**Background**

Steel fabricators weld stiffeners and end plates onto beams up to 10 m long, mostly by hand. Few beams repeat, so nobody has time to program each one. They need a seven-axis welding station: an arm that rides on a 12 m floor track beside the beam and finds its own seams. An overhead crane lays the beams in.

The maker is a steel fabricator with its own machine shop. Its mill takes work up to about 1 m long. Its long grinder removes 0.5 mm at most.

**Goals**

- Arm reach 2,013 mm to the wrist centre; payload 12 kg at the tool flange.
- At least 8.5 m of usable travel along the track, at 800 mm/s or more.
- Repeatability of ±0.1 mm at the tool flange.
- 300 A of steady welding current.
- The torch is cleaned without an operator, and its lines must not snag on the beams.
- Factory cost of €60,000 at 200 stations a year. Tooling must pay back within the first year.

**Constraints**

- Supply: 380 V three-phase, 40 kW; shielding gas and compressed air from the hall.
- Wire: 1.2 mm, in 250 kg drums of 510 mm diameter and 790 mm height.
- Apart from the arm, everything stays within a strip 14 m long and 1.1 m wide, at both ends of travel, and below 3.5 m for the crane.
- Installed mass with a full drum: 4,000 kg at most, on a plain concrete floor.
- No piece longer than 7 m, so that it passes the hall's side door.
- Spatter and grinding dust fall on everything.
- Emergency stop to EN ISO 10218, in two channels, cutting motion and arc together.

## Design

**What has to move, and where**

The arm rides on a floor track, so the first question is what rides with it. With cabinet, power source and drum on the floor, seven motor and seven encoder cables would flex in the chain, and the wire would be pushed through a long conduit. I carry welder, cabinet and drum on a deck behind the arm. Only seven lines then cross the chain: mains, work lead, console, network, safety, gas and air. The price is a moving mass of about 1,300 kg (estimate). Standing behind the arm, the equipment stays within a 900 mm deck.

**A straight 12 m from a shop that mills 1 m**

The 7 m limit splits the beam in two. Each half is a 400 x 200 x 8 hollow section in S355. Filling it with concrete would damp it, but 0.384 x 0.184 x 12 m at 2,400 kg/m³ adds 2,035 kg and breaks the mass limit. It stays empty, and carries the fixed cables. Twelve foot stations stand 1,050 apart. With the whole carriage on one span, the beam dips 12,800 x 1,050³ / (48 x 210,000 x 67.3e6) = 0.02 mm. Doubling the pitch would make that 0.17.

Rail shoulders can't be milled at this length, and the grinder gives only 0.5 mm. So the seat bars are clamped to a flat bed and the tube is packed up to them and welded, which keeps its bow out of the seats. After stress relief, the seats and splice faces are ground in one holding. The size 30 rails are pushed against 8 mm pins every 500 mm.

Covers must keep spatter off rails that carry the load from above. Bellows would use up travel with their folded length. I use fixed folded covers instead, and L-shaped blocks that reach out under the covers' lips, 6 mm below them, and up to the carriage.

**Driving and stopping it**

An 89.13 mm pinion moves 280 mm a turn. Through 15:1, 930 mm/s needs 930 / 280 x 15 x 60 = 2,990 rpm. The 1.8 kW servo gives about 1.7 kN steady and 5 kN peak. Carriage and rotor hold about 680 J at full speed. Stopping within 160 mm takes 680 / 0.16 = 4.3 kN.

The first travel switch trips 220 mm before the buffer and the second 70 mm before it. A pair of buffers takes 760 J, enough for the 680 J but not for a drive that still pushes. The left pair stands on 400 mm posts, so that the carriage stops while the chain's end is still over its trough.

The full drum stands 295 mm behind the last runner blocks: 2.6 kN x 0.295 m = 0.77 kN m. The 20 mm deck is strong enough for that, at 770,000 / (894 x 20² / 6) = 13 MPa against 235 for plain structural steel, but its bending would tilt those blocks. Two ribs of 150 x 10 alone have nine times the plate's second moment of area. The deck is too long for the mill, so its seats are ground strips beside the ribs.

**The arm, from the flange back**

The links give 165 + 850 + √(975² + 215²) = 2,013 mm. A hose packet outside the forearm would catch on stiffeners, so the torch's lines run through a 45 mm bore in J4 and a 50 mm bore in J6. A motor on J4's axis would block that bore. It lies across the elbow and drives a hypoid ring. The J5 and J6 motors sit in the forearm, with belts to the wrist.

Link masses are estimates. Stretched out with 12 kg:

- **J2** holds (38 x 0.43 + 33 x 0.85 + 17 x 1.55 + 2.8 x 1.85 + 12 x 2.1) x 9.81 = 990 N m. The 3 kW motor and 145:1 cycloidal reducer are rated at 1,170.
- **J3** holds about 300 N m against 410, from 1.5 kW and 126:1.
- **J1** carries no weight moment about its axis. About 200 kg m² (estimate for the stretched arm, with the motor's rotor seen through the gearing) against a 2,400 N m peak leaves 12 rad/s².
- **J5** has 32 N m. After about 3 N m for the wrist itself, 12 kg may sit 0.246 m from the axis, or 116 mm beyond the flange.
- **J4** then sees about 32 N m against 50.
- **J6** has 16 N m, which holds 12 kg at 136 mm from its axis.

The main bearings of J1 to J3 are inside their reducers. J4 has a crossed roller bearing, and J6 an angular-contact pair. A ground shim sets J4's backlash. J6 ends in a duplex worm whose backlash a second shim sets.

Base, turret and upper arm are sand-cast ductile iron. At its slimmest section, with the harness hole in its back, the upper arm would see a nominal stress of less than 70 MPa under J2's full 3,000 N m. The hole's edge can see three times that, 210 MPa, so the iron must be at least EN-GJS-400-15, which yields at 250; fatigue at that edge has still to be worked out. Elbow and forearm load J2 and J3, so they are A356. Castings get 1.5° of draft and 3 mm of stock at machined faces. At 200 a year I expect patterns to pay back within one year, and moulds for four different covers not to, so the covers are printed in PA12; neither sum is done yet.

Most of the rest suits a fabricator: sawn tube, laser-cut and folded sheet, and welded frames faced after welding. Motors, reducers, rails, racks, wrist gears, welder, torch, cleaner and seam camera are bought. The cleaner leans on a post ahead of the pedestal, within the arm's reach.

**Power, hoses and twist**

At 500 A the arc takes 39 V x 500 A / 0.85 = 23 kW. The servos add 10 kW, and the auxiliaries about 1. One 63 A main switch feeds a 40 A breaker for the welder and a 20 A breaker for the drives. The welding cable is 120 mm², or 2.9 A/mm² at 350 A.

J1 twists the harness over 660 mm, so 180° becomes 273° a metre. Free loops behind shoulder and elbow serve J2 and J3. Each stop button has two channels. It takes the torque from every drive and opens four contactors, which cuts drives, brakes, arc and feed.

**Building and servicing it**

The halves are dowelled, bolted, levelled and anchored. Rails come next, then racks, each set to its neighbour before it is pinned. Runner blocks, L blocks, covers and end plates follow, then gearbox and pinion, carriage and deck. The pedestal goes on and takes the chain. The arm is built joint by joint from its base, and cabinet, welder, mast, drum and most of the skirts come last. The drum is craned in from above, the encoder batteries come out on a hatch, and a pump greases runner blocks and pinion.

**Check against the brief**

- Reach: met, 2,013 mm.
- Payload: met at 12 kg only with its centre within 246 mm of the wrist centre, which is 116 mm beyond the flange on J6's axis, and within 136 mm of that axis. Torch and camera weigh under 4 kg.
- Travel: met, 9,700 mm between the final limits. Speed: met, 930 mm/s.
- Repeatability: to be tested.
- Steady current: parts sized for 350 A; heating inside the arm's bundle to be tested.
- Supply: met, about 34 kW at 500 A.
- Torch cleaning and snagging: the cleaner rides along, and the torch's lines stay within the arm's outline from feeder to torch. The harness loops and the wire conduit behind the arm, and the short leads of camera and pointer at the torch, stay exposed; to be tested.
- Strip: met. The chain stands 108 mm past the left end plate at one buffer and the deck 375 mm past the right one at the other, 12.5 m in all. Width is 940 mm, and the lamp's top is at 3,020 mm.
- Mass: met on an estimate of 3,300 to 3,500 kg.
- Longest piece: met. The tubes are 6.0 m long, and the chain, which rolls up, 6.4 m.
- Emergency stop: to be tested.
- Floor: the whole carriage on one pad would press with 12,800 / (160 x 130) = 0.6 MPa, which plain concrete bears. The anchors' pull and shear, also in a buffer hit, must be worked out before release.
- Wire drum: met, 510 mm across in a fence of 516 mm bore, with the hood made for its 790 mm height.
- Spatter and dust: covers shield the rails, and filter mats and a door gasket the cabinet; what still gets in is to be tested.
- Finding seams: the camera is fitted; its search on real beams is to be tested.
- Cost and tooling payback: not costed; parts, labour and tooling must be priced for 200 a year before release. Printed covers, the ground welded beam and bought drives serve it.

Three needs are missed and must be met before release; the model lacks the joint stops, the hydraulic buffers and the drum's straps. Only the controller ends the ranges of the arm's joints. J1, J2 and J3 must get stops that end a full-speed run before the harness tears. At 200° a second J1 brings 200 x 3.5² / 2 = 1,200 J, and as it turns through 360°, its stop must swing along. The stops' places and give, and how far the harness bears an overrun, have still to be worked out. If all limits fail, a hit on the left buffers loads the front runner blocks to an estimated 1.5 times their static rating, so they must be inspected afterwards. Hydraulic buffers, whose force stays even, must keep the blocks within it at both ends, even with the drive still pushing; 9,700 less 8,500 leaves 1,200 mm of travel for their length. Against the pushing drive a pair must bring 680 / 0.1 + 5,000 = 11,800 N over a stroke of 100 mm, or 8,400 N over 200. Which stroke the blocks bear has still to be worked out, and with it the places of buffers, limit flags and chain. In a hit on the right buffers only the rubber mat holds the drum. Even an even stop within 100 mm means 4.3 m/s² and a friction of 0.44, and the buffers' peak is higher, so the drum may slide: it must be strapped to the deck against sliding and tipping. The straps' size and anchor points have still to be worked out, and their hold is to be tested.

design.py (build123d, millimetres) builds the pieces and their assembly, and ends with product, the parts list, where each made piece names the folder of its shop programs. Part 1 of 7:

FILE: design.py
"""Seven-axis welding station: a hollow-wrist arm of 2,013 mm reach on a covered 12 m floor track."""

import functools
import math
from bisect import bisect
from itertools import accumulate
from typing import NamedTuple

from build123d import *


UP, DOWN, PX, NX, PY, NY = (0, 0, 1), (0, 0, -1), (1, 0, 0), (-1, 0, 0), (0, 1, 0), (0, -1, 0)
CUT = Mode.SUBTRACT
PITCH = {3: 0.5, 4: 0.7, 5: 0.8, 6: 1, 8: 1.25, 10: 1.5, 12: 1.75, 16: 2, 20: 2.5}  # ISO 261, coarse
TAP_DRILL = {3: 2.5, 4: 3.3, 5: 4.2, 6: 5, 8: 6.8, 10: 8.5, 12: 10.2, 16: 14, 20: 17.5}
CLEARANCE = {3: 3.4, 4: 4.5, 5: 5.5, 6: 6.6, 8: 9, 10: 11, 12: 13.5, 16: 17.5}  # ISO 273, medium
COUNTERBORE = {3: 6.5, 4: 8, 5: 10, 6: 11, 8: 15, 10: 18, 12: 20, 16: 26}
CAP_HEAD = {3: 5.5, 4: 7, 5: 8.5, 6: 10, 8: 13, 10: 16, 12: 18, 16: 24}
HEX_KEY = {3: 2.5, 4: 3, 5: 4, 6: 5, 8: 6, 10: 8, 12: 10, 16: 14}
HEX_HEAD = {12: (18, 7.5), 16: (24, 10), 20: (30, 12.5)}
CAP, BUTTON, FLAT, HEX, GRUB = "ISO4762", "ISO7380", "ISO10642", "ISO4017", "ISO4026"
LEAD_IN, DRAFT, STOCK = 0.5, 1.5, 3  # chamfer at fits; draft and machining stock of castings
TIGHT, SNUG, PLAY, GRIND_STOCK = 0.02, 0.01, 0.04, 0.2  # on the diameter: pressed in, a bearing's seat (k5, N7), a pilot or a bonded seat, and left for grinding
SLIP = 0.02  # on the diameter: a seat that a bearing's ring (H7, g6) or a dowel (F7) slides on
KEY = {14: (5, 2), 19: (6, 2.5), 22: (6, 2.5), 32: (10, 3)}  # DIN 6885: width, and height over the shaft
KEY_GAP, SHAFT_FLAT = 0.3, 0.5
RAMP, RAMP_RISE = 3, 1.1  # ISO 3601-2: the lead-in of 20 degrees that an O-ring slides over
CLINCH_HOLE, STUD_D, LUG_T, TOOTHED_T = 5.4, 6, 0.8, 0.7  # self-clinching nuts M4; earth studs M6 with their lugs and toothed washers


# ---------------------------------------------------------------- places, holes and screws

def spot(at, out=UP):
    """A place on a face: its z looks out of the metal."""
    return Plane(at, x_dir=PY if abs(out[0]) > 0.9 else PX if out[0] == 0 else Vector(UP).cross(Vector(out)), z_dir=out).location


def ring(place, pcd, count, start=0):
    return [place * Rot(0, 0, start + 360 * i / count) * Pos(pcd / 2, 0, 0) for i in range(count)]


def grid(place, xs, ys):
    return [place * Pos(x, y, 0) for x in xs for y in ys]


def row(first, pitch, count):
    return [first + pitch * i for i in range(count)]


def both(size):
    return (-size, size)


def sunk(places, depth):
    return [p * Pos(0, 0, -depth) for p in places]


def behind_wall(places, wall):
    """On the far face of a wall, looking the other way."""
    return [p * Rot(180, 0, 0) for p in sunk(places, wall)]


def on(frames, places):
    """The same places on each of several copies."""
    return [f * p for f in frames for p in places]


def seen_from(frame, places):
    return [frame.inverse() * p for p in places]


class Cut(NamedTuple):
    """A round machined feature that runs from its place into the metal."""
    kind: str  # drill, tap, ream, seat (milled) or fit (milled and finished to H7)
    place: Location
    d: float
    depth: float
    through: bool = True
    sink: float = 0  # diameter of the countersink or lead-in
    core: float = 0  # diameter that is open before the cut
    ramp: float = 0  # length of the lead-in, if it is flatter than 45 degrees


def drilled(places, d, depth, through=True, sink=0):
    return [Cut("drill", p, d, depth, through, sink) for p in places]


def tapped(places, m, depth, through=False):
    return [Cut("tap", p, m, depth, through) for p in places]


def reamed(places, d, depth, through=False):
    return [Cut("ream", p, d, depth, through, d + 2 * LEAD_IN) for p in places]


def seat(place, d, depth, core=0, through=False):
    return [Cut("seat", place, d, depth, through, 0, core)]


def fit(place, d, depth, core=0, through=False):
    return [Cut("fit", place, d, depth, through, d + 2 * LEAD_IN, core)]


def sealed_fit(place, d, depth, core):
    """A bore for a pilot that carries an O-ring."""
    return [Cut("fit", place, d, depth, False, d + 2 * RAMP_RISE, core, RAMP)]


def faced(place, d, stock, core=0):
    """A round face at place, with all that stands over it taken away."""
    return seat(place * Pos(0, 0, stock), d, stock, core)


def pilot_hole(cut):
    """Diameter and full depth of the drill that goes before a tap or reamer."""
    if cut.kind == "tap":
        return TAP_DRILL[cut.d], cut.depth + 2 * PITCH[cut.d]
    return (round(cut.d - 0.1, 1), cut.depth + 1) if cut.kind == "ream" else (cut.d, cut.depth)


@functools.cache
def cutter(kind, d, depth, through, sink, ramp):
    points = [(0, 0), (sink / 2, 0), (d / 2, -ramp or (d - sink) / 2)] if sink else [(0, 0), (d / 2, 0)]
    points.append((d / 2, -depth))
    if through or kind in ("seat", "fit"):
        points.append((0, -depth))
    else:
        small, deep = pilot_hole(Cut(kind, None, d, depth))
        points[-1:] = {"drill": points[-1:], "ream": [(d / 2, -deep)], "tap": [points[-1], (small / 2, -depth), (small / 2, -deep)]}[kind]
        points.append((0, -deep - 0.3 * small))
    return Solid.revolve(Face(Wire.make_polygon([(r, 0, z) for r, z in points])), 360, Axis.Z)


def machine(cuts):
    """Takes the listed seats and holes out of the part that is being built."""
    for kinds in (("seat",), ("fit",), ("drill", "tap", "ream")):
        tools = [c.place * cutter(c.kind, c.d, c.depth, c.through, c.sink, c.ramp) for c in cuts if c.kind in kinds]
        if tools:
            add(tools, mode=CUT)


COUNT, STANDARD, WAYS, THREADS = {}, {}, {}, {}


def put(name, piece, places):
    """Copies of a piece at several places."""
    COUNT[name] = len(places)
    return [p * piece for p in places]


class Screws(NamedTuple):
    """A set of like screws: seats are under the heads, and grip is what they clamp."""
    name: str
    kind: str
    m: float
    length: float
    grip: float
    seats: list

    def clear(self, depth=None, below=0, counterbore=0):
        holes = drilled(sunk(self.seats, below), CLEARANCE[self.m], depth or self.grip, sink=2.24 * self.m if self.kind == FLAT and not below else 0)
        return holes + [c for p in self.seats if counterbore for c in faced(p, COUNTERBORE[self.m], counterbore)]

    def thread(self, through=0):
        return tapped(sunk(self.seats, self.grip), self.m, through or math.ceil(self.length - self.grip + 1.5 * PITCH[self.m]), bool(through))

    def at(self, places):
        return self._replace(seats=places)

    def inside(self, frame):
        return self.at(seen_from(frame, self.seats))

    def placed(self, *frames):
        places = on(frames or [Location()], self.seats)
        STANDARD[self.name] = f"{self.kind} M{self.m}x{self.length}"
        WAYS[self.name] = ([tuple(round(v, 4) + 0 for v in p.z_axis.direction) for p in places], self.length + 5)
        return put(self.name, make_screw(self.kind, self.m, self.length), places)


def threaded(name, cuts):
    """The tapped holes of a bought unit: drawn, and listed with the piece."""
    machine(cuts)
    THREADS[name] = thread_list(cuts)


def thread_list(cuts):
    ends = lambda c, depth: [round(v, 3) + 0 for v in (c.place * Pos(0, 0, -depth)).position]
    return [{"male": False, "d": c.d, "pitch": PITCH[c.d], "from": ends(c, 0), "to": ends(c, c.depth)} for c in cuts if c.kind == "tap"]


# ---------------------------------------------------------------- features

def outline(points, plane=Plane.XY):
    """A closed sketch through corners (x, y) or (x, y, radius)."""
    with BuildSketch() as sketch:
        with BuildLine():
            Polyline(*[p[:2] for p in points], close=True)
        make_face()
        for radius in {p[2] for p in points if len(p) > 2 and p[2]}:
            corners = [Vector(p[:2]) for p in points if len(p) > 2 and p[2] == radius]
            fillet([v for v in sketch.vertices() if any((Vector(v) - c).length < 1e-4 for c in corners)], radius)
    return plane * sketch.sketch


def rectangle(x0, x1, y0, y1, r=0):
    return [(x0, y0, r), (x1, y0, r), (x1, y1, r), (x0, y1, r)]


def mirrored(points):
    """The whole outline, from its half at +x."""
    return points + [(-p[0], *p[1:]) for p in reversed(points)]


def across(axis, at=0):
    """The sketch plane square to an axis: (y, z) across x, (x, z) across y, (x, y) across z."""
    return {"x": Plane((at, 0, 0), PY, PX), "y": Plane((0, at, 0), PX, NY), "z": Plane((0, 0, at), PX, UP)}[axis]


def prism(axis, start, end, points, mode=Mode.ADD):
    extrude(outline(points, across(axis, start)), end - start, dir={"x": PX, "y": PY, "z": UP}[axis], mode=mode)


def block(x0, x1, y0, y1, z0, z1, r=0, mode=Mode.ADD):
    prism("z", z0, z1, rectangle(x0, x1, y0, y1, r), mode)


def rod(places, d, length, mode=Mode.ADD):
    """Round bosses that stand out of the places."""
    with Locations(*(places if isinstance(places, list) else [places])):
        Cylinder(d / 2, length, align=(Align.CENTER, Align.CENTER, Align.MIN), mode=mode)


def chamfered(profile):
    """Corners (d, z) or (d, z, chamfer) of a turned section, as plain corners (radius, z)."""
    corners, out = [Vector(p[0] / 2, p[1]) for p in profile], []
    for k, (p, here) in enumerate(zip(profile, corners)):
        ends = [corners[k - 1], corners[(k + 1) % len(corners)]]
        out += [here + (e - here).normalized() * p[2] for e in ends] if len(p) > 2 else [here]
    return [(round(p.X, 4), round(p.Y, 4)) for p in out]


def turned(profile, place=Location(), mode=Mode.ADD):
    revolve(place * outline(chamfered(profile), Plane.XZ), place.z_axis, mode=mode)


def bent(line, t, radius=None):
    """The section of sheet that follows a line, with its thickness on the left; the inside radius is one thickness unless it is given."""
    points, r = [Vector(p) for p in line], radius or t
    ways = [(b - a).normalized() for a, b in zip(points, points[1:])]
    near, far = [], []
    for p, a, b in zip(points, [ways[0], *ways], [*ways, ways[-1]]):
        turn, q = a.cross(b).Z, p + Vector(-a.Y - b.Y, a.X + b.X) * (t / (1 + a.dot(b)))
        radii = (0, 0) if abs(turn) < 1e-6 else (r + t, r) if turn > 0 else (r, r + t)
        near.append((p.X, p.Y, radii[0]))
        far.append((q.X, q.Y, radii[1]))
    return near + far[::-1]


def tray(x, y, depth, t):
    """A pan of sheet, x by y, with its top at z = 0 and four flanges that hang down."""
    gap = 2 * t + 0.5
    prism("x", gap - x / 2, x / 2 - gap, bent([(y / 2, -depth), (y / 2, 0), (-y / 2, 0), (-y / 2, -depth)], t))
    prism("y", gap - y / 2, y / 2 - gap, bent([(x / 2, -depth), (x / 2, 0), (-x / 2, 0), (-x / 2, -depth)], t))


def hollow_section(axis, start, end, w, h, wall):
    """EN 10219 hollow section: the outside corners have twice the wall as their radius."""
    prism(axis, start, end, rectangle(*both(w / 2), *both(h / 2), 2 * wall))
    prism(axis, start, end, rectangle(*both(w / 2 - wall), *both(h / 2 - wall), wall), CUT)


def hexagon(place, flats, height, mode=Mode.ADD):
    with BuildSketch(place) as sketch:
        RegularPolygon(flats / 2, 6, major_radius=False)
    extrude(sketch.sketch, height, mode=mode)


def screw_heads(places, d):
    """The pan heads on a bought unit's case."""
    for place in places:
        turned([(0, 0), (d, 0), (d, d / 3, d / 6), (0, d / 3)], place)
        hexagon(place * Pos(0, 0, d / 12), 0.4 * d, d / 4, CUT)


def drafted(axis, start, end, points, mode=Mode.ADD):
    """A prism that narrows from start, which lies on the parting, toward end."""
    way = Vector({"x": PX, "y": PY, "z": UP}[axis]) * math.copysign(1, end - start)
    face = outline(points, across(axis, start)).face()
    extrude(face if face.normal_at().dot(way) > 0 else -face, abs(end - start), taper=DRAFT, mode=mode)


def boss(place, d, length, mode=Mode.ADD):
    """A drafted round boss; d is at its foot."""
    turned([(0, 0), (d, 0), (d - 2 * length * math.tan(math.radians(DRAFT)), length), (0, length)], place, mode)


def teardrop(big, small, distance):
    """The outline round two circles, the larger at the origin and the smaller on the second axis."""
    with BuildSketch() as sketch:
        lean = math.asin((big - small) / abs(distance))
        x, y = math.cos(lean), math.copysign(math.sin(lean), distance)
        with BuildLine():
            ThreePointArc((big * x, big * y), (0, -math.copysign(big, distance)), (-big * x, big * y))
            ThreePointArc((small * x, distance + small * y), (0, distance + math.copysign(small, distance)), (-small * x, distance + small * y))
            for side in both(x):
                Line((big * side, big * y), (small * side, distance + small * y))
        make_face()
    return sketch.sketch


def tooth_gaps(module, teeth, backlash):
    """The gaps between involute teeth of 20 degrees, with a tooth on the x axis."""
    pitch = module * teeth / 2
    base, tip, root = pitch * math.cos(math.radians(20)), pitch + 1.1 * module, pitch - 1.25 * module
    involute = lambda r: math.tan(math.acos(min(base / r, 1))) - math.acos(min(base / r, 1))
    half = lambda r: (math.pi * module / 2 + backlash) / (2 * pitch) - involute(pitch) + involute(r)
    flank = [(r * math.cos(half(r)), r * math.sin(half(r))) for r in row(root, (tip - root) / 6, 7)]
    other = [(x, -y) for x, y in flank]
    with BuildSketch() as gap:
        with BuildLine():
            Spline(*flank)
            Spline(*other)
            ThreePointArc(flank[0], (root, 0), other[0])
            ThreePointArc(flank[-1], (tip, 0), other[-1])
        make_face()
    return Sketch([Rot(0, 0, turn) * gap.face() for turn in row(180 / teeth, 360 / teeth, teeth)])


# ---------------------------------------------------------------- lofted bodies

def section(x, y0, y1, z0, z1, n, mid, slope, side):
    """The outline across X at x: y0 to y1 wide at height mid, z0 to z1 high. n: 2 an ellipse, 3 full, 6 nearly square; (above, below) if they differ. Both halves lean in from mid by slope, the draft."""
    y, half, edges = (y0 + y1) / 2, (y1 - y0) / 2, []
    for high, power in zip((z1 - mid, z0 - mid), n if isinstance(n, tuple) else (n, n)):
        if abs(high) < 1e-6:
            edges.append(Edge.make_line((x, y1, mid), (x, y0, mid)))
            continue
        lean = min(slope * abs(high), 0.6 * half)
        turns = [k * math.pi / 400 for k in range(401)]
        rise = [abs(math.sin(t)) ** (2 / power) if 0 < k < 400 else 0 for k, t in enumerate(turns)]
        fine = [Vector(x, y + (half - lean * r) * math.copysign(abs(math.cos(t)) ** (2 / power), math.cos(t)), mid + high * r) for t, r in zip(turns, rise)]
        run = [0, *accumulate((b - a).length for a, b in zip(fine, fine[1:]))]
        spots = [(bisect(run, s := run[-1] * k / 12) - 1, s) for k in range(1, 12)]
        points = [fine[0], *(fine[i] + (fine[i + 1] - fine[i]) * ((s - run[i]) / (run[i + 1] - run[i])) for i, s in spots), fine[-1]]
        ways = [Vector(0, -lean, way * high).normalized() * (run[-1] / 12) for way in (1, -1)]
        edges.append(Edge.make_spline(points, ways, parameters=list(range(13)), scale=False))
    return Wire([edges[side < 0], Edge.make_line((x, y0, mid), (x, y1, mid))] if side else edges)


def rounded(s, depth, how):
    """Rows that close the end s over depth: a "dome", a barrel about "y" or "z" (which narrows at its tip, for draft), or "flat" with an edge of that radius."""
    x, y0, y1, z0, z1, n, mid = s
    y, out = (y0 + y1) / 2, []
    for f in (0.12, 0.2, 0.3, 0.4, 0.5, 0.6, 0.7, 0.8, 0.87, 0.93, 0.97, 0.99, 1):
        fy, fz = {"dome": (f, f), "y": (1, f), "z": (f, 1 - (1 - f) ** 4 * 1.3), "flat": (1, 1)}[how]
        edge = abs(depth) * (1 - f) * (how == "flat")
        out.append((x + depth * (1 - math.sqrt(1 - f * f)), y + (y0 - y) * fy + edge, y + (y1 - y) * fy - edge, mid + (z0 - mid) * fz + edge, mid + (z1 - mid) * fz - edge, n, mid))
    return out


def even(rows):
    """Rows at even steps, on curves that pass through the given ones and never overshoot them: a loft through uneven sections bulges."""
    flat = [(*r[:5], *(r[5] if isinstance(r[5], tuple) else (r[5], r[5])), r[6]) for r in rows]
    steps = [math.hypot(b[0] - a[0], max(abs(v - u) for u, v in zip(a[1:5], b[1:5]))) for a, b in zip(flat, flat[1:])]
    rates = [[(v - u) / h for u, v in zip(a, b)] for a, b, h in zip(flat, flat[1:], steps)]
    slopes = [rates[0], *([2 * p * q / (p + q) if p * q > 0 else 0 for p, q in zip(a, b)] for a, b in zip(rates, rates[1:])), rates[-1]]
    out, count = [], min(max(round(sum(steps) / 15), 20), 40)
    for i in range(count):
        s, k = i * sum(steps) / (count - 1), 0
        while k < len(steps) - 1 and s > steps[k]:
            s, k = s - steps[k], k + 1
        t, h = s / steps[k], steps[k]
        r = [(1 + 2 * t) * (1 - t) ** 2 * a + t * (1 - t) ** 2 * h * p + t * t * (3 - 2 * t) * b + t * t * (t - 1) * h * q for a, b, p, q in zip(flat[k], flat[k + 1], slopes[k], slopes[k + 1])]
        out.append((*r[:5], (r[5], r[6]), r[7]))
    return out


def laid(rows, wall, start, end, past):
    rows = [(*r[:5], r[5] if len(r) > 5 else 2.5, r[6] if len(r) > 6 else (r[3] + r[4]) / 2) for r in rows]
    if wall:
        slope = lambda k, i: (rows[min(k + 1, len(rows) - 1)][i] - rows[max(k - 1, 0)][i]) / (rows[min(k + 1, len(rows) - 1)][0] - rows[max(k - 1, 0)][0])
        rows = [(r[0], *(r[i] + wall * math.hypot(1, slope(k, i)) * (1 if i % 2 else -1) for i in range(1, 5)), *r[5:]) for k, r in enumerate(rows)]
    for way, how in ((1, start), (-1, end)):
        first, rest = (rows[0], rows[1:]) if way > 0 else (rows[-1], rows[-2::-1])
        first = (first[0] + way * (wall if how else -past * bool(wall)), *first[1:])
        rows = ((rounded(first, way * max(how[0] - wall, 1), how[1]) if how else [first]) + rest)[::way]
    return even(rows)


def body(rows, wall=0.0, start=None, end=None, side=0, past=1.0, draft=1.5, at=Plane.XY):
    """A smooth solid along X through rows (x, y0, y1, z0, z1, n, mid); n and mid may be left off; mid = z0 (a flat bottom) is for solid bodies with square or dome ends only.
    start, end: (depth, "dome", "y", "z" or "flat") closes that end inside the first or last x, round or with an edge radius, and the next row lies further in than depth; None cuts it square and leaves it open.
    With wall: the room inside, which runs past an open end. side: 1 or -1 gives only what lies above or below mid; a room then reaches 1 past it, so that a half shell is the one less the other. at: where X, Y and Z lie."""
    rows = [(*r[:6], r[6] - side * bool(wall)) for r in laid(rows, wall, start, end, past)]
    near = [(rows[max(k - 1, 0)], rows[min(k + 1, len(rows) - 1)]) for k in range(len(rows))]
    steep = [min(math.hypot(1, max(abs(b[1] - a[1]), abs(b[2] - a[2])) / (b[0] - a[0])), 4) for a, b in near]
    return Solid.make_loft([at * section(*r, math.tan(math.radians(draft)) * s, side) for r, s in zip(rows, steep)])


# ---------------------------------------------------------------- standard parts

@functools.cache
def make_screw(kind, m, length):
    tip = min(0.12 * m, 0.6)
    shank = [(0, -length), (m, -length, tip)]
    head = {CAP: [(m, 0), (CAP_HEAD.get(m), 0), (CAP_HEAD.get(m), m, 0.1 * m), (0, m)],
            BUTTON: [(m, 0), (min(1.9 * m, m + 4.5), 0), (min(1.9 * m, m + 4.5), 0.1 * m), (1.4 * m, 0.4 * m), (0.8 * m, 0.55 * m), (0, 0.55 * m)],
            FLAT: [(m, -0.62 * m), (2.24 * m, 0), (0, 0)], HEX: [(m, 0), (0, 0)], GRUB: [(m, 0), (0, 0)]}[kind]
    with BuildPart() as part:
        turned(shank + head)
        if kind == HEX:
            hexagon(Location(), *HEX_HEAD[m])
        else:
            key = HEX_KEY[m] if kind == CAP else 0.5 * m if kind == GRUB else HEX_KEY[m] - (1 if 3 < m < 10 else 0.5 if m == 3 else 2) + 0.5 * (m == 4)
            hexagon(Pos(0, 0, head[-1][1]), key, -0.45 * m, CUT)
    return part.part


def make_nut(m, flats, height):
    with BuildPart() as part:
        hexagon(Location(), flats, height)
        rod(Location(), m, height, CUT)
    return part.part


def make_clinch_nut():
    with BuildPart() as part:
        turned([(4, -0.9), (CLINCH_HOLE, -0.9), (CLINCH_HOLE, 0), (7.9, 0), (7.9, 2), (4, 2)])
    return part.part


def make_earth_stud():
    with BuildPart() as part:
        turned([(0, 0), (STUD_D, 0), (STUD_D, 16, 0.6), (0, 16)])
    return part.part


def make_earth_lug():
    """DIN 46234; its barrel lies along x."""
    with BuildPart() as part:
        rod(Location(), 11, LUG_T)
        block(0, 11, -3, 3, 0, LUG_T)
        rod(spot((9, 0, 4), PX), 8, 7)
        rod(Location(), 6.5, LUG_T, CUT)
    return part.part


def make_ring(bore, outside, width, edge=0.3):
    """A plain ring: one race of a bearing, a seal or a spacer."""
    with BuildPart() as part:
        turned([(bore, 0, edge), (outside, 0, edge), (outside, width, edge), (bore, width, edge)])
    return part.part


def make_inner_ring(bore, outside, width):
    return make_ring(bore, bore + 0.32 * (outside - bore), width)


def make_outer_ring(bore, outside, width):
    return make_ring(bore + 0.32 * (outside - bore) + 0.1, outside, width)


def make_dowel(d, length):
    with BuildPart() as part:
        turned([(0, 0), (d, 0, 0.1 * d), (d, length, 0.1 * d), (0, length)])
    return part.part


def make_o_ring(bore, cord):
    with BuildPart() as part:
        Torus((bore + cord) / 2, cord / 2)
    return part.part


# ---------------------------------------------------------------- track

TRACK_LENGTH = 12000
END = TRACK_LENGTH / 2
TUBE_WIDTH, TUBE_HEIGHT, TUBE_WALL, TUBE_BOTTOM = 400, 200, 8, 55
TUBE_TOP = TUBE_BOTTOM + TUBE_HEIGHT
# The three bars of each half are clamped to a flat bed, and the tube is packed to them and stitch-welded, so its bow and twist stay out of the seats.
# Stress-relieved and straightened, the half is clamped down by its feet; its seats and the faces of its splice are ground, and the holes for rail pins and splice dowels reamed, in that one holding.
# The holes for the limit flags and those in the stop lugs are drilled then too, from the ground seats, so that the tube's bow and width reach neither the switches' gap nor the end plates.
# The middle rails and the middle rack bridge the splice. From that rack outward, each is set to its neighbour with a gauge rack and screwed down, and only then reamed through and pinned.
# The beam is too long for the mill, which would take more stock and cut shoulders in place of the pins
SEAT_STOCK, DATUM_PIN_D, DATUM_PIN_DEPTH, DATUM_PIN_PITCH = 0.5, 8, 11, 500  # rails are pushed against their pins
RAIL_PLATE_WIDTH, RAIL_PLATE_BAR, RAIL_PLATE_Y = 90, 20, 155
RAIL_PLATE_T = RAIL_PLATE_BAR - SEAT_STOCK
RAIL_SEAT = TUBE_TOP + RAIL_PLATE_T
RAIL_Y, RAIL_LENGTH, RAIL_WIDTH, RAIL_HEIGHT, RAIL_PITCH = 175, 4000, 28, 26, 80  # ISO 12090-1 size 30
RUNNER_HEIGHT, RUNNER_WIDTH, RUNNER_LENGTH, RUNNER_BODY, RUNNER_HOLES = 45, 60, 120, 93, (60, 40)
RACK_BAR_WIDTH, RACK_BAR, RACK_BACK = 25, 80, -100  # the rack's teeth overhang the bar, which the pinion clears by 2
RACK_BAR_BACK, RACK_BAR_HEIGHT = RACK_BACK - 4, RACK_BAR - SEAT_STOCK
RACK_SEAT = TUBE_TOP + RACK_BAR_HEIGHT
RACK_LENGTH, SHORT_RACK_LENGTH, RACK_GAP, RACK_SIDE, RACK_PITCH_LINE, RACK_HOLE_PITCH, RACK_HOLE_Y = 2000, 1000, 0.4, 29, 26, 125, 9  # module 3
PINION_D = 89.13  # 28 helical teeth: 280 mm a turn
COVER_T, COVER_TOP, COVER_IN, COVER_OUT, COVER_LIP, COVER_INNER_LIP, COVER_CHAMFER = 2, 372, 112, 285, 296, 318, (28, 16)
COVER_LENGTH, COVER_GAP = 1200, 0.4  # lengths that fit the brake
COVER_COUNT = TRACK_LENGTH // COVER_LENGTH
SUPPORT_T, SUPPORT_WIDTH, SUPPORT_WEB, SUPPORT_HOLES, SUPPORT_FOOT_Y, SUPPORT_TOP_Y = 5, 100, 116, 25, 135, 185  # each bears a step of 1 kN
GUARD_TOP, GUARD_EDGE, GUARD_BOTTOM, GUARD_SCREW_Z, GUARD_SCREW_X = 370, -55, 303, 315, 480
GUARD_LIP = 10  # its edge is turned up, so that the chain meets no cut edge
FOOT_COUNT, FOOT_PITCH = 12, 1050
HOOD_LENGTH, HOOD_OUT, HOOD_TOP, HOOD_CHAMFER, HOOD_NOTCH, HOOD_T = 290, 270, 170, (55, 62), (112, 60), 2
ANGLE_LENGTH, ANGLE_OUT, ANGLE_UP, ANGLE_T = 200, 200, 100, 16
ANGLE_BOTTOM = HOOD_TOP - HOOD_T - ANGLE_UP
JACK_X, JACK_Y, PAD, PAD_T, PAD_Y = 38, 165, (160, 130), 12, 185
END_PLATE_T, EAR_Y, EAR_Z, NECK_Y, NECK_Z, END_PLATE_BOTTOM, END_PLATE_TOP = 15, 470, 150, 290, 255, 15, 375
# A pair of buffers takes 760 J, and carriage and rotor bring 680 J. Each stands midway between rail and cover, with room to swell to 1.4 times its diameter.
BUFFER_Y, BUFFER_Z, BUFFER_D, BUFFER_LENGTH, BUFFER_STUD = 234, 320, 70, 100, 12
BUFFER_POST_LENGTH = 400  # the left buffers stand on posts under the covers, and stop the carriage while the chain's end is still over its trough
STOP_LUG, STOP_LUG_LENGTH, STOP_LUG_Z, STRIKER, STRIKER_Y, STRIKER_T = 50, 70, 210, (70, 70), 241, 15
# The halves meet only on the ground faces of a bar under each tube and a lug on each of its walls. The far lugs sit lower, out of the travel switches' range.
SPLICE_SIDE, SPLICE_BAR, SPLICE_LUG, SPLICE_LUG_ZS, SPLICE_DOWEL, SPLICE_GAP = 40, (340, 280), (80, 52), (199, 185), (12, 60), 1  # bar and lug: length and bolt pitch
SPLICE_T = SPLICE_SIDE - SEAT_STOCK
PANEL_X, PANEL_T, PANEL_SIZE = 5250, 4, (600, 130)  # on the beam's far side, sheltered between the last two feet
# Each welding terminal is a brass stud that a shell and a bush of phenolic hold 7 clear of the earthed plate: the shell's spigot, the flanges and their thickness, the stud and its length.
TERMINAL_D, TERMINAL_FLANGE, TERMINAL_FLANGE_T, TERMINAL_STUD, TERMINAL_STUD_LENGTH = 30, 40, 6, 16, 28
SERVICES = {"power": (-230, 40), "work": (-150, TERMINAL_D), "gas": (-90, 16), "air": (-30, 16), "console": (35, 25), "network": (100, 25), "safety": (165, 20), "stop": (240, 22)}  # place and thread
CHAIN_Y, CHAIN_WIDTH, CHAIN_HEIGHT, CHAIN_RADIUS, CHAIN_FIXED_X, CHAIN_MOVING_X = 24, 150, 56, 145, -60, -935
CHAIN_LENGTH = 6400  # along its pivots: with the left buffers squeezed it still reaches, and its lower run still lies in the trough
CHAIN_STRAIGHT = CHAIN_LENGTH - math.pi * CHAIN_RADIUS  # lower and upper run together
CHAIN_BEND_X = (CHAIN_FIXED_X + CHAIN_MOVING_X - CHAIN_STRAIGHT) / 2
GLIDE_T, CHAIN_PLAY, CHAIN_TROUGH_LENGTH, CHAIN_TROUGH_COUNT, CHAIN_TROUGH_WALLS = 3, 3, 1176, 5, (77, 85)
# The troughs run on without a gap past the fixed end. There the upper run glides on an angle inside each wall, level with the lower run that it leaves.
GLIDE_X, GLIDE_COUNT, GLIDE_ANGLE, CHAIN_REBATE, CHAIN_ANCHOR_LENGTH, CHAIN_ANCHOR_CHEEK = 300, 2, (12, 25, 2), (13, 4), 116, 2.5
FEED_GLIDE_LENGTH = 150  # the first angles begin 150 behind the anchor; the upper run bridges that on its link stops, between the walls
CHAIN_TROUGH_HALF = CHAIN_WIDTH / 2 + CHAIN_PLAY + GLIDE_T
CHAIN_LOW = TUBE_TOP + GLIDE_T + CHAIN_HEIGHT / 2
CHAIN_HIGH = CHAIN_LOW + 2 * CHAIN_RADIUS
RISER_XS, BUNDLE_Y, WAY_D, EARTH_WAY_D = (140, 220), 24, 50, 16  # cable holes in the tube, one for each bundle in the chain
TRAVEL, OVERRUN = (-4960, 4880), 70  # from buffer to buffer, and from the final limit to the buffer
# Two switches in line pass over the middle of a flag at each end. The first gives the home mark and trips a carriage that isn't slowing,
# 220 before the buffer (it stops within 160 from full speed); the second is the final limit.
SWITCH_X, SWITCH_PITCH, SWITCH_GAP, SWITCH_LENGTH, SWITCH_PLATE_T, FLAG, FLAG_Z = 200, 150, 2, 60, 4, (280, 50, 15), 228
SWITCH_Y = (TUBE_WIDTH + FLAG[1]) / 2

TUBE_AXIS = Pos(0, 0, TUBE_BOTTOM + TUBE_HEIGHT / 2)
TURN = Rot(0, 0, 180)
SIDES = [Location(), TURN]
FEET = [Pos(x, 0, 0) * side * Pos(0, TUBE_WIDTH / 2, 0) for x in row(-FOOT_PITCH * (FOOT_COUNT - 1) / 2, FOOT_PITCH, FOOT_COUNT) for side in SIDES]
RAILS = [Pos(x, y, RAIL_SEAT) for y in both(RAIL_Y) for x in row(RAIL_LENGTH / 2 - END, RAIL_LENGTH, TRACK_LENGTH // RAIL_LENGTH)]
RACKS = [Pos(x, RACK_BACK, RACK_SEAT) for x in row(SHORT_RACK_LENGTH + RACK_LENGTH / 2 - END, RACK_LENGTH, (TRACK_LENGTH - 2 * SHORT_RACK_LENGTH) // RACK_LENGTH)]
SHORT_RACKS = [Pos(x, RACK_BACK, RACK_SEAT) for x in both(END - SHORT_RACK_LENGTH / 2)]
RAIL_PINS = [Pos(x, y, RAIL_SEAT) for y in both(RAIL_Y - (RAIL_WIDTH + DATUM_PIN_D) / 2) for x in row(DATUM_PIN_PITCH / 2 - END, DATUM_PIN_PITCH, TRACK_LENGTH // DATUM_PIN_PITCH)]
RACK_PIN_SEATS = {length: grid(Pos(0, RACK_HOLE_Y, 0), both(length / 2 - RACK_HOLE_PITCH), [0]) for length in (RACK_LENGTH, SHORT_RACK_LENGTH)}
RACK_PINS = on(RACKS, RACK_PIN_SEATS[RACK_LENGTH]) + [rack * pin for rack, pin in zip(SHORT_RACKS, RACK_PIN_SEATS[SHORT_RACK_LENGTH][::-1])]  # a short rack is pinned at its joint
COVER_XS = row(COVER_LENGTH / 2 - END, COVER_LENGTH, COVER_COUNT)
COVERS = on(SIDES, [Pos(x, 0, 0) for x in COVER_XS])
GUARDS = [Pos(x, 0, 0) for x in COVER_XS]
SUPPORT_XS = [2 * SUPPORT_HOLES - END, *row(COVER_LENGTH - END, COVER_LENGTH, COVER_COUNT - 1), END - 2 * SUPPORT_HOLES]
SUPPORTS = on(SIDES, [Pos(x, 0, RAIL_SEAT) for x in SUPPORT_XS])
HANDS = {"right": 1, "left": -1}
RAIL_PLATES = {hand: on(SIDES, [Pos(way * END / 2, RAIL_PLATE_Y, TUBE_TOP)]) for hand, way in HANDS.items()}
RACK_BARS = [Pos(x, RACK_BAR_BACK, TUBE_TOP) for x in both(END / 2)]
SPLICE_BARS = [spot((0, 0, TUBE_BOTTOM - SPLICE_SIDE / 2), way) for way in (PX, NX)]
SPLICE_LUGS = [spot((0, y, z), way) * Rot(0, 0, 90) for way in (PX, NX) for y, z in zip(both((TUBE_WIDTH + SPLICE_SIDE) / 2), SPLICE_LUG_ZS)]
PANEL = TUBE_AXIS * spot((PANEL_X, TUBE_WIDTH / 2, 0), PY)
FLAGS = [Pos(SWITCH_X + limit + way * ((FLAG[0] - SWITCH_PITCH) / 2 - OVERRUN), TUBE_WIDTH / 2, FLAG_Z) for limit, way in zip(TRAVEL, both(1))]
END_PLATES = on(SIDES, [Pos(END, 0, 0)])
STOP_LUG_SEATS = [Pos(0, y, STOP_LUG_Z) for y in both((TUBE_WIDTH + STOP_LUG) / 2)]
STOP_LUGS = on(END_PLATES, STOP_LUG_SEATS)
CHAIN_TROUGHS = [Pos(x, CHAIN_Y, TUBE_TOP) for start, count in ((-END, CHAIN_TROUGH_COUNT), (GLIDE_X, GLIDE_COUNT)) for x in row(start + CHAIN_TROUGH_LENGTH / 2, CHAIN_TROUGH_LENGTH, count)]
FEED_TROUGH = Pos(0, CHAIN_Y, TUBE_TOP)
GLIDES, FEED_GLIDES = on(CHAIN_TROUGHS[CHAIN_TROUGH_COUNT:], SIDES), on([FEED_TROUGH * Pos(GLIDE_X - FEED_GLIDE_LENGTH / 2, 0, 0)], SIDES)
CHAIN_ANCHOR = Pos(CHAIN_FIXED_X, CHAIN_Y, TUBE_TOP)

RAIL_SCREWS = Screws("Rail screw", CAP, 8, 25, 14, grid(Pos(0, 0, 14), row((RAIL_PITCH - RAIL_LENGTH) / 2, RAIL_PITCH, RAIL_LENGTH // RAIL_PITCH), [0]))
RACK_SCREWS = Screws("Rack screw", CAP, 8, 30, 20, grid(Pos(0, RACK_BACK + RACK_HOLE_Y, RACK_SEAT + 20), row(RACK_HOLE_PITCH / 2 - END, RACK_HOLE_PITCH, TRACK_LENGTH // RACK_HOLE_PITCH), [0]))
SUPPORT_SCREWS = Screws("Support screw", BUTTON, 6, 16, SUPPORT_T, grid(Pos(0, SUPPORT_FOOT_Y, SUPPORT_T), both(SUPPORT_HOLES), [0]))
COVER_SCREWS = Screws("Cover screw", BUTTON, 4, 8, COVER_T, grid(Pos(0, SUPPORT_TOP_Y, COVER_TOP), both(COVER_LENGTH / 2 - SUPPORT_HOLES), [0]))
GUARD_SCREWS = Screws("Guard screw", BUTTON, 5, 10, COVER_T, [spot((x, RACK_BAR_BACK - COVER_T, GUARD_SCREW_Z), NY) for x in both(GUARD_SCREW_X)])
HOOD_SCREWS = Screws("Hood screw", BUTTON, 6, 12, HOOD_T, grid(Pos(0, ANGLE_T / 2, HOOD_TOP), both(60), [0]))
JACK_SCREWS = Screws("Levelling screw", HEX, 20, 100, 100 + PAD_T - ANGLE_BOTTOM - ANGLE_T, [Pos(-JACK_X, JACK_Y, PAD_T + 100)])
SPLICE_SCREWS = Screws("Splice screw", CAP, 12, 100, 2 * SPLICE_T, [place * Pos(x, 0, SPLICE_T) for place, (_, pitch) in zip(SPLICE_BARS[:1] + SPLICE_LUGS[:2], (SPLICE_BAR, SPLICE_LUG, SPLICE_LUG)) for x in both(pitch / 2)])
END_SCREWS = Screws("End plate screw", FLAT, 10, 35, END_PLATE_T, [spot((END_PLATE_T, side * (RAIL_PLATE_Y + y), TUBE_TOP + RAIL_PLATE_T / 2), PX) for side in both(1) for y in (-5, 30)])
STOP_SCREW = Screws("Stop screw", FLAT, 12, 40, END_PLATE_T, [spot((END_PLATE_T, 0, 0), PX)])
PANEL_SCREWS = Screws("Panel screw", BUTTON, 6, 12, PANEL_T, grid(Pos(0, 0, PANEL_T), (0, *both(PANEL_SIZE[0] / 2 - 15)), both(PANEL_SIZE[1] / 2 - 15)))
CHAIN_SCREWS = Screws("Chain foot screw", FLAT, 4, 12, GLIDE_T, grid(Pos(0, 0, GLIDE_T), (15, 42), (-50, 0, 50)))
CHAIN_TROUGH_SCREWS = Screws("Chain trough screw", FLAT, 4, 12, GLIDE_T, grid(Pos(0, 0, GLIDE_T), (-500, 0, 500), [0]))
FEED_TROUGH_SCREWS = Screws("Feed trough screw", FLAT, 4, 12, GLIDE_T, grid(Pos(0, 0, GLIDE_T), (50, 278), both(40)))

CHAIN_HEAD_SCREWS = Screws("Chain head screw", BUTTON, 6, 16, 4, grid(Pos(CHAIN_MOVING_X + 20, CHAIN_Y, CHAIN_HIGH - CHAIN_HEIGHT / 2 + 4), [0], both(58)))
FLAG_SCREWS = Screws("Flag screw", CAP, 6, 60, FLAG[1], [spot((x, FLAG[1], 0), PY) for x in both(110)])
BUFFER_SEATS = [spot((0, y, BUFFER_Z), NX) for y in both(BUFFER_Y)]
BUFFER_POSTS = on(END_PLATES[1:], BUFFER_SEATS)
BUFFERS = on(END_PLATES[:1], BUFFER_SEATS) + sunk(BUFFER_POSTS, -BUFFER_POST_LENGTH)
BUFFER_POST_SCREW = Screws("Buffer post screw", FLAT, BUFFER_STUD, 40, END_PLATE_T, [spot((0, 0, -END_PLATE_T), DOWN)])
TUBE_WAYS = [spot((x, CHAIN_Y + y, TUBE_TOP)) for x, y in zip(RISER_XS, both(BUNDLE_Y))]
PANEL_EARTH, BEAM_EARTH, EARTH_WAY = Pos(-250, 45, PANEL_T) * TURN, PANEL * Pos(-355, 45, 0), PANEL * Pos(-340, -25, 0)


def along(frame, reach, screws, frames):
    """Those screws of all the copies that go into the bar at frame."""
    places = seen_from(frame, on(frames, screws.seats))
    return screws.at([p for p in places if abs(p.position.X) < END / 2 + END_PLATE_T + 1 and abs(p.position.Y) < reach])


def tube_place(way):
    return Pos(way * END / 2, 0, 0) * TUBE_AXIS


def tube_flag_cuts(way):
    return along(tube_place(way), TUBE_WIDTH, FLAG_SCREWS, FLAGS).thread(TUBE_WALL)


def tube_cuts(way):
    here = tube_place(way)
    cuts = []
    for screws, frames in ((CHAIN_TROUGH_SCREWS, CHAIN_TROUGHS), (FEED_TROUGH_SCREWS, [FEED_TROUGH]), (CHAIN_SCREWS, [CHAIN_ANCHOR]), (PANEL_SCREWS, [PANEL])):
        cuts += along(here, TUBE_WIDTH, screws, frames).thread(TUBE_WALL)
    if way < 0:
        return cuts
    ways = [(p, WAY_D) for p in TUBE_WAYS] + [(PANEL * Pos(x, 0, 0), WAY_D if d > 25 else 40) for x, d in SERVICES.values()]
    cuts += tapped(seen_from(here, [BEAM_EARTH]), STUD_D, TUBE_WALL, True) + drilled(seen_from(here, [EARTH_WAY]), EARTH_WAY_D, TUBE_WALL)
    return cuts + [c for p, d in ways for c in seat(here.inverse() * p, d, TUBE_WALL, through=True)]


def half_ends(way):
    """The ends of a tube or bar of the right half (1) or the left (-1); it stops short of the splice."""
    return sorted((way * (SPLICE_GAP - END / 2), way * END / 2))


def make_base_tube(way):
    with BuildPart() as part:
        hollow_section("x", *half_ends(way), TUBE_WIDTH, TUBE_HEIGHT, TUBE_WALL)
        machine(tube_cuts(way) + tube_flag_cuts(way))
    return part.part


def make_left_tube():
    return make_base_tube(-1)


def make_right_tube():
    return make_base_tube(1)


def splice_cuts(size):
    bolts = drilled(grid(Location(), both(size[1] / 2), [0]), CLEARANCE[SPLICE_SCREWS.m], SPLICE_T)
    return bolts + reamed([Location()], SPLICE_DOWEL[0], SPLICE_T, True) * (size == SPLICE_LUG)


def make_splice_block(size):
    """z = 0 is the ground face, which meets the other half's."""
    with BuildPart() as part:
        block(*both(size[0] / 2), *both(SPLICE_SIDE / 2), -SPLICE_T, 0)
        machine(splice_cuts(size))
    return part.part


def make_splice_bar():
    return make_splice_block(SPLICE_BAR)


def make_splice_lug():
    return make_splice_block(SPLICE_LUG)


def over_bar(frame, place):
    at = (frame.inverse() * place).position
    return abs(at.X) < END / 2 and abs(at.Y) < RAIL_PLATE_WIDTH / 2


def datum_holes(frame, pins):
    return reamed(seen_from(frame, [p for p in pins if over_bar(frame, p)]), DATUM_PIN_D, DATUM_PIN_DEPTH)


def rail_plate_cuts(hand):
    here, reach = RAIL_PLATES[hand][0], RAIL_PLATE_WIDTH / 2
    feet = [c for c in along(here, reach, SUPPORT_SCREWS, SUPPORTS).thread() if abs(c.place.position.X) < END / 2]
    return along(here, reach, RAIL_SCREWS, RAILS).thread() + feet + along(here, reach, END_SCREWS, END_PLATES).thread() + datum_holes(here, RAIL_PINS)


def make_rail_plate(hand):
    with BuildPart() as part:
        block(*half_ends(HANDS[hand]), *both(RAIL_PLATE_WIDTH / 2), 0, RAIL_PLATE_T)
        machine(rail_plate_cuts(hand))
    return part.part


def make_right_rail_plate():
    return make_rail_plate("right")


def make_left_rail_plate():
    return make_rail_plate("left")


def rack_bar_cuts():
    return along(RACK_BARS[0], RACK_BAR_WIDTH, RACK_SCREWS, [Location()]).thread() + along(RACK_BARS[0], RACK_BAR_WIDTH, GUARD_SCREWS, GUARDS).thread()


def rack_pin_cuts():
    """Drilled and reamed through the racks, once these are set."""
    return datum_holes(RACK_BARS[0], RACK_PINS)


def make_rack_bar():
    with BuildPart() as part:
        block(*both(END / 2 - SPLICE_GAP), 0, RACK_BAR_WIDTH, 0, RACK_BAR_HEIGHT)
        machine(rack_bar_cuts() + rack_pin_cuts())
    return part.part


def rail_section(play=0):
    half, waist = RAIL_WIDTH / 2 + play, RAIL_WIDTH / 2 - 4 + play
    return mirrored([(half, 0), (half, 8), (waist, 12), (waist, 15), (half, 19), (half, RAIL_HEIGHT - 3 + play), (half - 3, RAIL_HEIGHT + play)])


def make_rail():
    with BuildPart() as part:
        prism("x", *both(RAIL_LENGTH / 2), rail_section())
        machine(RAIL_SCREWS.clear() + [c for p in RAIL_SCREWS.seats for c in faced(p, 14, RAIL_HEIGHT - RAIL_SCREWS.grip)])
    return part.part


def make_rack(length, place):
    """Drawn up to its pitch line. It is sold a little short, so that the pitch can be set across each joint."""
    screws = RACK_SCREWS.at([p for p in seen_from(place, RACK_SCREWS.seats) if abs(p.position.X) < length / 2])
    with BuildPart() as part:
        block(*both((length - RACK_GAP) / 2), 0, RACK_PITCH_LINE, 0, RACK_SIDE)
        machine(screws.clear(counterbore=RACK_SIDE - screws.grip) + drilled(sunk(RACK_PIN_SEATS[length], -RACK_SIDE), DATUM_PIN_D, RACK_SIDE))
    return part.part


def foot_angle_cuts():
    return HOOD_SCREWS.thread() + JACK_SCREWS.thread(ANGLE_T) + drilled([Pos(JACK_X, JACK_Y, ANGLE_BOTTOM + ANGLE_T)], 18, ANGLE_T)


def make_foot_angle():
    low, top = ANGLE_BOTTOM, ANGLE_BOTTOM + ANGLE_UP
    with BuildPart() as part:
        prism("x", *both(ANGLE_LENGTH / 2), [(0, low), (ANGLE_OUT, low), (ANGLE_OUT, low + ANGLE_T), (ANGLE_T, low + ANGLE_T), (ANGLE_T, top), (0, top)])
        machine(foot_angle_cuts())
    return part.part


def make_floor_pad():
    with BuildPart() as part:
        block(*both(PAD[0] / 2), PAD_Y - PAD[1] / 2, PAD_Y + PAD[1] / 2, 0, PAD_T, 8)
        machine(drilled([Pos(JACK_X, JACK_Y, PAD_T)], 18, PAD_T))
    return part.part


def make_anchor():
    """The part above the floor, with its washer and nut."""
    top = ANGLE_BOTTOM + ANGLE_T
    with BuildPart() as part:
        turned([(0, 0), (16, 0), (16, top), (30, top), (30, top + 3), (16, top + 3), (16, top + 26, 1.5), (0, top + 26)])
        hexagon(Pos(0, 0, top + 3), 24, 14)
    return part.part


def make_foot_hood():
    (run, drop), (notch_y, notch_z), t, half = HOOD_CHAMFER, HOOD_NOTCH, HOOD_T, HOOD_LENGTH / 2
    crease, start, inset = HOOD_OUT - run, 1, t + 0.5
    with BuildPart() as part:
        prism("y", start, crease - 2 * t, bent([(half, 0), (half, HOOD_TOP), (-half, HOOD_TOP), (-half, 0)], t))
        for x0, x1 in ((-half, t - half), (half - t, half)):
            prism("x", x0, x1, [(crease - 3 * t, 0), (HOOD_OUT, 0), (HOOD_OUT, HOOD_TOP - drop), (crease + 2 * t, HOOD_TOP - 3 * t), (crease - 3 * t, HOOD_TOP - 3 * t)])
        prism("x", inset - half, half - inset, bent([(HOOD_OUT, 0), (HOOD_OUT, HOOD_TOP - drop), (crease, HOOD_TOP), (crease - 1.5 * t, HOOD_TOP)], t))
        prism("x", 2 * t - half, half - 2 * t, rectangle(crease - 3 * t, crease - 1.5 * t, HOOD_TOP - t, HOOD_TOP))
        prism("x", -half, half, [(0, 0), (notch_y, 0), (notch_y, notch_z - 18), (notch_y - 30, notch_z), (0, notch_z)], CUT)
        machine(HOOD_SCREWS.clear())
    return part.part


def make_rail_cover():
    run, drop = COVER_CHAMFER
    with BuildPart() as part:
        line = [(COVER_OUT, COVER_LIP), (COVER_OUT, COVER_TOP - drop), (COVER_OUT - run, COVER_TOP), (COVER_IN, COVER_TOP), (COVER_IN, COVER_INNER_LIP)]
        prism("x", *both((COVER_LENGTH - COVER_GAP) / 2), bent(line, COVER_T))
        machine(COVER_SCREWS.clear())
    return part.part


def cover_support_cuts():
    top = COVER_TOP - COVER_T - RAIL_SEAT
    for_the_key = drilled(sunk(SUPPORT_SCREWS.seats, SUPPORT_T - top), 8, SUPPORT_T)
    return tapped(grid(Pos(0, SUPPORT_TOP_Y, top), both(SUPPORT_HOLES), [0]), COVER_SCREWS.m, SUPPORT_T, True) + for_the_key + SUPPORT_SCREWS.clear()


def make_cover_support():
    top = COVER_TOP - COVER_T - RAIL_SEAT
    with BuildPart() as part:
        prism("x", *both(SUPPORT_WIDTH / 2), bent([(SUPPORT_TOP_Y + 20, top), (SUPPORT_WEB, top), (SUPPORT_WEB, 0), (SUPPORT_FOOT_Y + 8, 0)], SUPPORT_T, 1.5 * SUPPORT_T))
        machine(cover_support_cuts())
    return part.part


def make_rack_guard():
    lip, back = GUARD_EDGE - COVER_T, RACK_BAR_BACK - COVER_T
    with BuildPart() as part:
        prism("x", *both((COVER_LENGTH - COVER_GAP) / 2), bent([(lip, GUARD_TOP + GUARD_LIP), (lip, GUARD_TOP), (back, GUARD_TOP), (back, GUARD_BOTTOM)], COVER_T))
        machine(GUARD_SCREWS.clear())
    return part.part


def stop_lug_cuts():
    return STOP_SCREW.thread()


def make_stop_lug():
    """Welded to the beam's side, it holds the end plate just under the buffer."""
    with BuildPart() as part:
        block(-STOP_LUG_LENGTH, 0, *both(STOP_LUG / 2), *both(STOP_LUG / 2))
        machine(stop_lug_cuts())
    return part.part


def end_plate_cuts(hand):
    buffers = BUFFER_POST_SCREW.at(on(BUFFER_SEATS, BUFFER_POST_SCREW.seats)).clear() if hand == "left" else tapped(BUFFER_SEATS, BUFFER_STUD, END_PLATE_T, True)
    return END_SCREWS.clear() + STOP_SCREW.at(on(STOP_LUG_SEATS, STOP_SCREW.seats)).clear() + buffers


def make_end_plate(hand):
    half = [(EAR_Y, END_PLATE_BOTTOM, 10), (EAR_Y, EAR_Z, 40), (NECK_Y, NECK_Z, 40), (NECK_Y, END_PLATE_TOP - 16, 10), (NECK_Y - 28, END_PLATE_TOP, 10)]
    with BuildPart() as part:
        prism("x", 0, END_PLATE_T, mirrored(half))
        if hand == "left":  # room for the curve of the chain, where it rises from the trough's end at the left limit
            prism("x", 0, END_PLATE_T, rectangle(-CHAIN_Y - CHAIN_WIDTH / 2 - 6, -GUARD_EDGE, TUBE_TOP - 4, END_PLATE_TOP + 20, 6), CUT)
        machine(end_plate_cuts(hand))
    return part.part


def make_right_end_plate():
    return make_end_plate("right")


def make_left_end_plate():
    return make_end_plate("left")


def buffer_post_cuts():
    """Both ends are alike: one takes the end plate's screw, the other the buffer's stud."""
    foot = BUFFER_POST_SCREW.thread()
    return foot + tapped([Pos(0, 0, BUFFER_POST_LENGTH)], BUFFER_STUD, foot[0].depth)


def make_buffer_post():
    with BuildPart() as part:
        rod(Location(), BUFFER_D, BUFFER_POST_LENGTH)
        machine(buffer_post_cuts())
    return part.part


def make_buffer():
    with BuildPart() as part:
        turned([(0, -14), (BUFFER_STUD, -14, 0.6), (BUFFER_STUD, 0), (BUFFER_D, 0), (BUFFER_D, BUFFER_LENGTH, 4), (0, BUFFER_LENGTH)])
    THREADS["Buffer"] = [{"male": True, "d": BUFFER_STUD, "pitch": PITCH[BUFFER_STUD], "from": [0, 0, 0], "to": [0, 0, -14]}]
    return part.part


def connector_panel_cuts():
    return drilled([PANEL_EARTH], STUD_D, PANEL_T)


def make_connector_panel():
    with BuildPart() as part:
        block(*both(PANEL_SIZE[0] / 2), *both(PANEL_SIZE[1] / 2), 0, PANEL_T, 8)
        for x, d in SERVICES.values():
            rod(Pos(x, 0, 0), d + 0.5, PANEL_T, CUT)
        terminal_key(SERVICES["work"][0], 0, 0, PANEL_T, CUT)
        machine(PANEL_SCREWS.clear() + connector_panel_cuts())
    return part.part


def make_socket(name, d, out, passage=0):
    """A keyed panel socket or coupling with a fine thread (EN 60423); z = 0 is the panel's face."""
    with BuildPart() as part:
        turned([(0, -16), (d, -16, 1), (d, 0), (d + 8, 0), (d + 8, 4), (d, 4), (d, out, 1), (0.7 * d, out), (0.7 * d, 4), (0, 4)])
        block(-1, 1, 0.4 * d, 0.5 * d + 1.5, 4, out - 2)
        if passage:
            rod(Pos(0, 0, -16), passage, 20, CUT)
    THREADS[name] = [{"male": True, "d": d, "pitch": 1.5, "from": [0, 0, 0], "to": [0, 0, -16]}]
    return part.part


def terminal_key(x, y, z0, z1, mode=Mode.ADD):
    """The nose that keeps a terminal's shell from turning, or its notch."""
    play = 0.25 * (mode == CUT)
    block(x - 2 - play, x + 2 + play, y + TERMINAL_D / 2 - 1, y + TERMINAL_D / 2 + 2 + play, z0, z1, mode=mode)


def make_terminal(name):
    """The socket for a welding plug (EN 60974-12), with its stud; z = 0 is the plate's face."""
    with BuildPart() as part:
        turned([(0, -TERMINAL_STUD_LENGTH), (TERMINAL_STUD, -TERMINAL_STUD_LENGTH, 1), (TERMINAL_STUD, TERMINAL_FLANGE_T), (0, TERMINAL_FLANGE_T)])
        hexagon(Pos(0, 0, TERMINAL_FLANGE_T), 22, 20)
        rod(Pos(0, 0, TERMINAL_FLANGE_T + 2), 13, 18, CUT)
    THREADS[name] = [{"male": True, "d": TERMINAL_STUD, "pitch": 1.5, "from": [0, 0, 0], "to": [0, 0, -TERMINAL_STUD_LENGTH]}]
    return part.part


def make_terminal_shell(wall):
    """Its spigot goes through the plate and on into the bush."""
    bore, end = TERMINAL_STUD + 0.2, -wall - 2
    with BuildPart() as part:
        turned([(bore, end), (TERMINAL_D, end, LEAD_IN), (TERMINAL_D, 0), (TERMINAL_FLANGE, 0), (TERMINAL_FLANGE, TERMINAL_FLANGE_T, 1), (32, TERMINAL_FLANGE_T), (32, 29, 1), (bore, 29)])
        hexagon(Pos(0, 0, TERMINAL_FLANGE_T), 22.2, 29, CUT)
        terminal_key(0, 0, 0.5 - wall, 0)
    return part.part


def make_terminal_bush():
    """z = 0 is the plate's back; the stud's nut bears on its top."""
    bore, recess = TERMINAL_STUD + 0.2, TERMINAL_D + 0.2
    with BuildPart() as part:
        turned([(recess, 0, LEAD_IN), (TERMINAL_FLANGE, 0), (TERMINAL_FLANGE, TERMINAL_FLANGE_T, 1), (bore, TERMINAL_FLANGE_T), (bore, 2.5), (recess, 2.5)])
    return part.part


def make_back_nut(name, d, wall):
    with BuildPart() as part:
        hexagon(Pos(0, 0, -wall - 5), d + 6, 5)
        rod(Pos(0, 0, -wall - 5), d, 5, CUT)
    THREADS[name] = [{"male": False, "d": d, "pitch": 1.5, "from": [0, 0, -wall], "to": [0, 0, -wall - 5]}]
    return part.part


def make_ring_nut(name, d, pitch, outside, height, face=0):
    """A slotted round nut; it bears at z = 0, on a face of that diameter."""
    with BuildPart() as part:
        turned([(d, 0), (face or outside - 1, 0), (outside, 1), (outside, height, 0.5), (d, height)])
        with PolarLocations(outside / 2, 4):
            Box(3, 4, 2 * height, mode=CUT)
    THREADS[name] = [{"male": False, "d": d, "pitch": pitch, "from": [0, 0, 0], "to": [0, 0, height]}]
    return part.part


def trough_section():
    """Both walls reach up the flanks of the gliding upper run; the near one just passes under the pinion."""
    half, (near, far) = CHAIN_TROUGH_HALF, CHAIN_TROUGH_WALLS
    return bent([(-half, near), (-half, 0), (half, 0), (half, far)], GLIDE_T)


def make_chain_trough():
    with BuildPart() as part:
        prism("x", *both((CHAIN_TROUGH_LENGTH - COVER_GAP) / 2), trough_section())
        machine(CHAIN_TROUGH_SCREWS.clear())
    return part.part
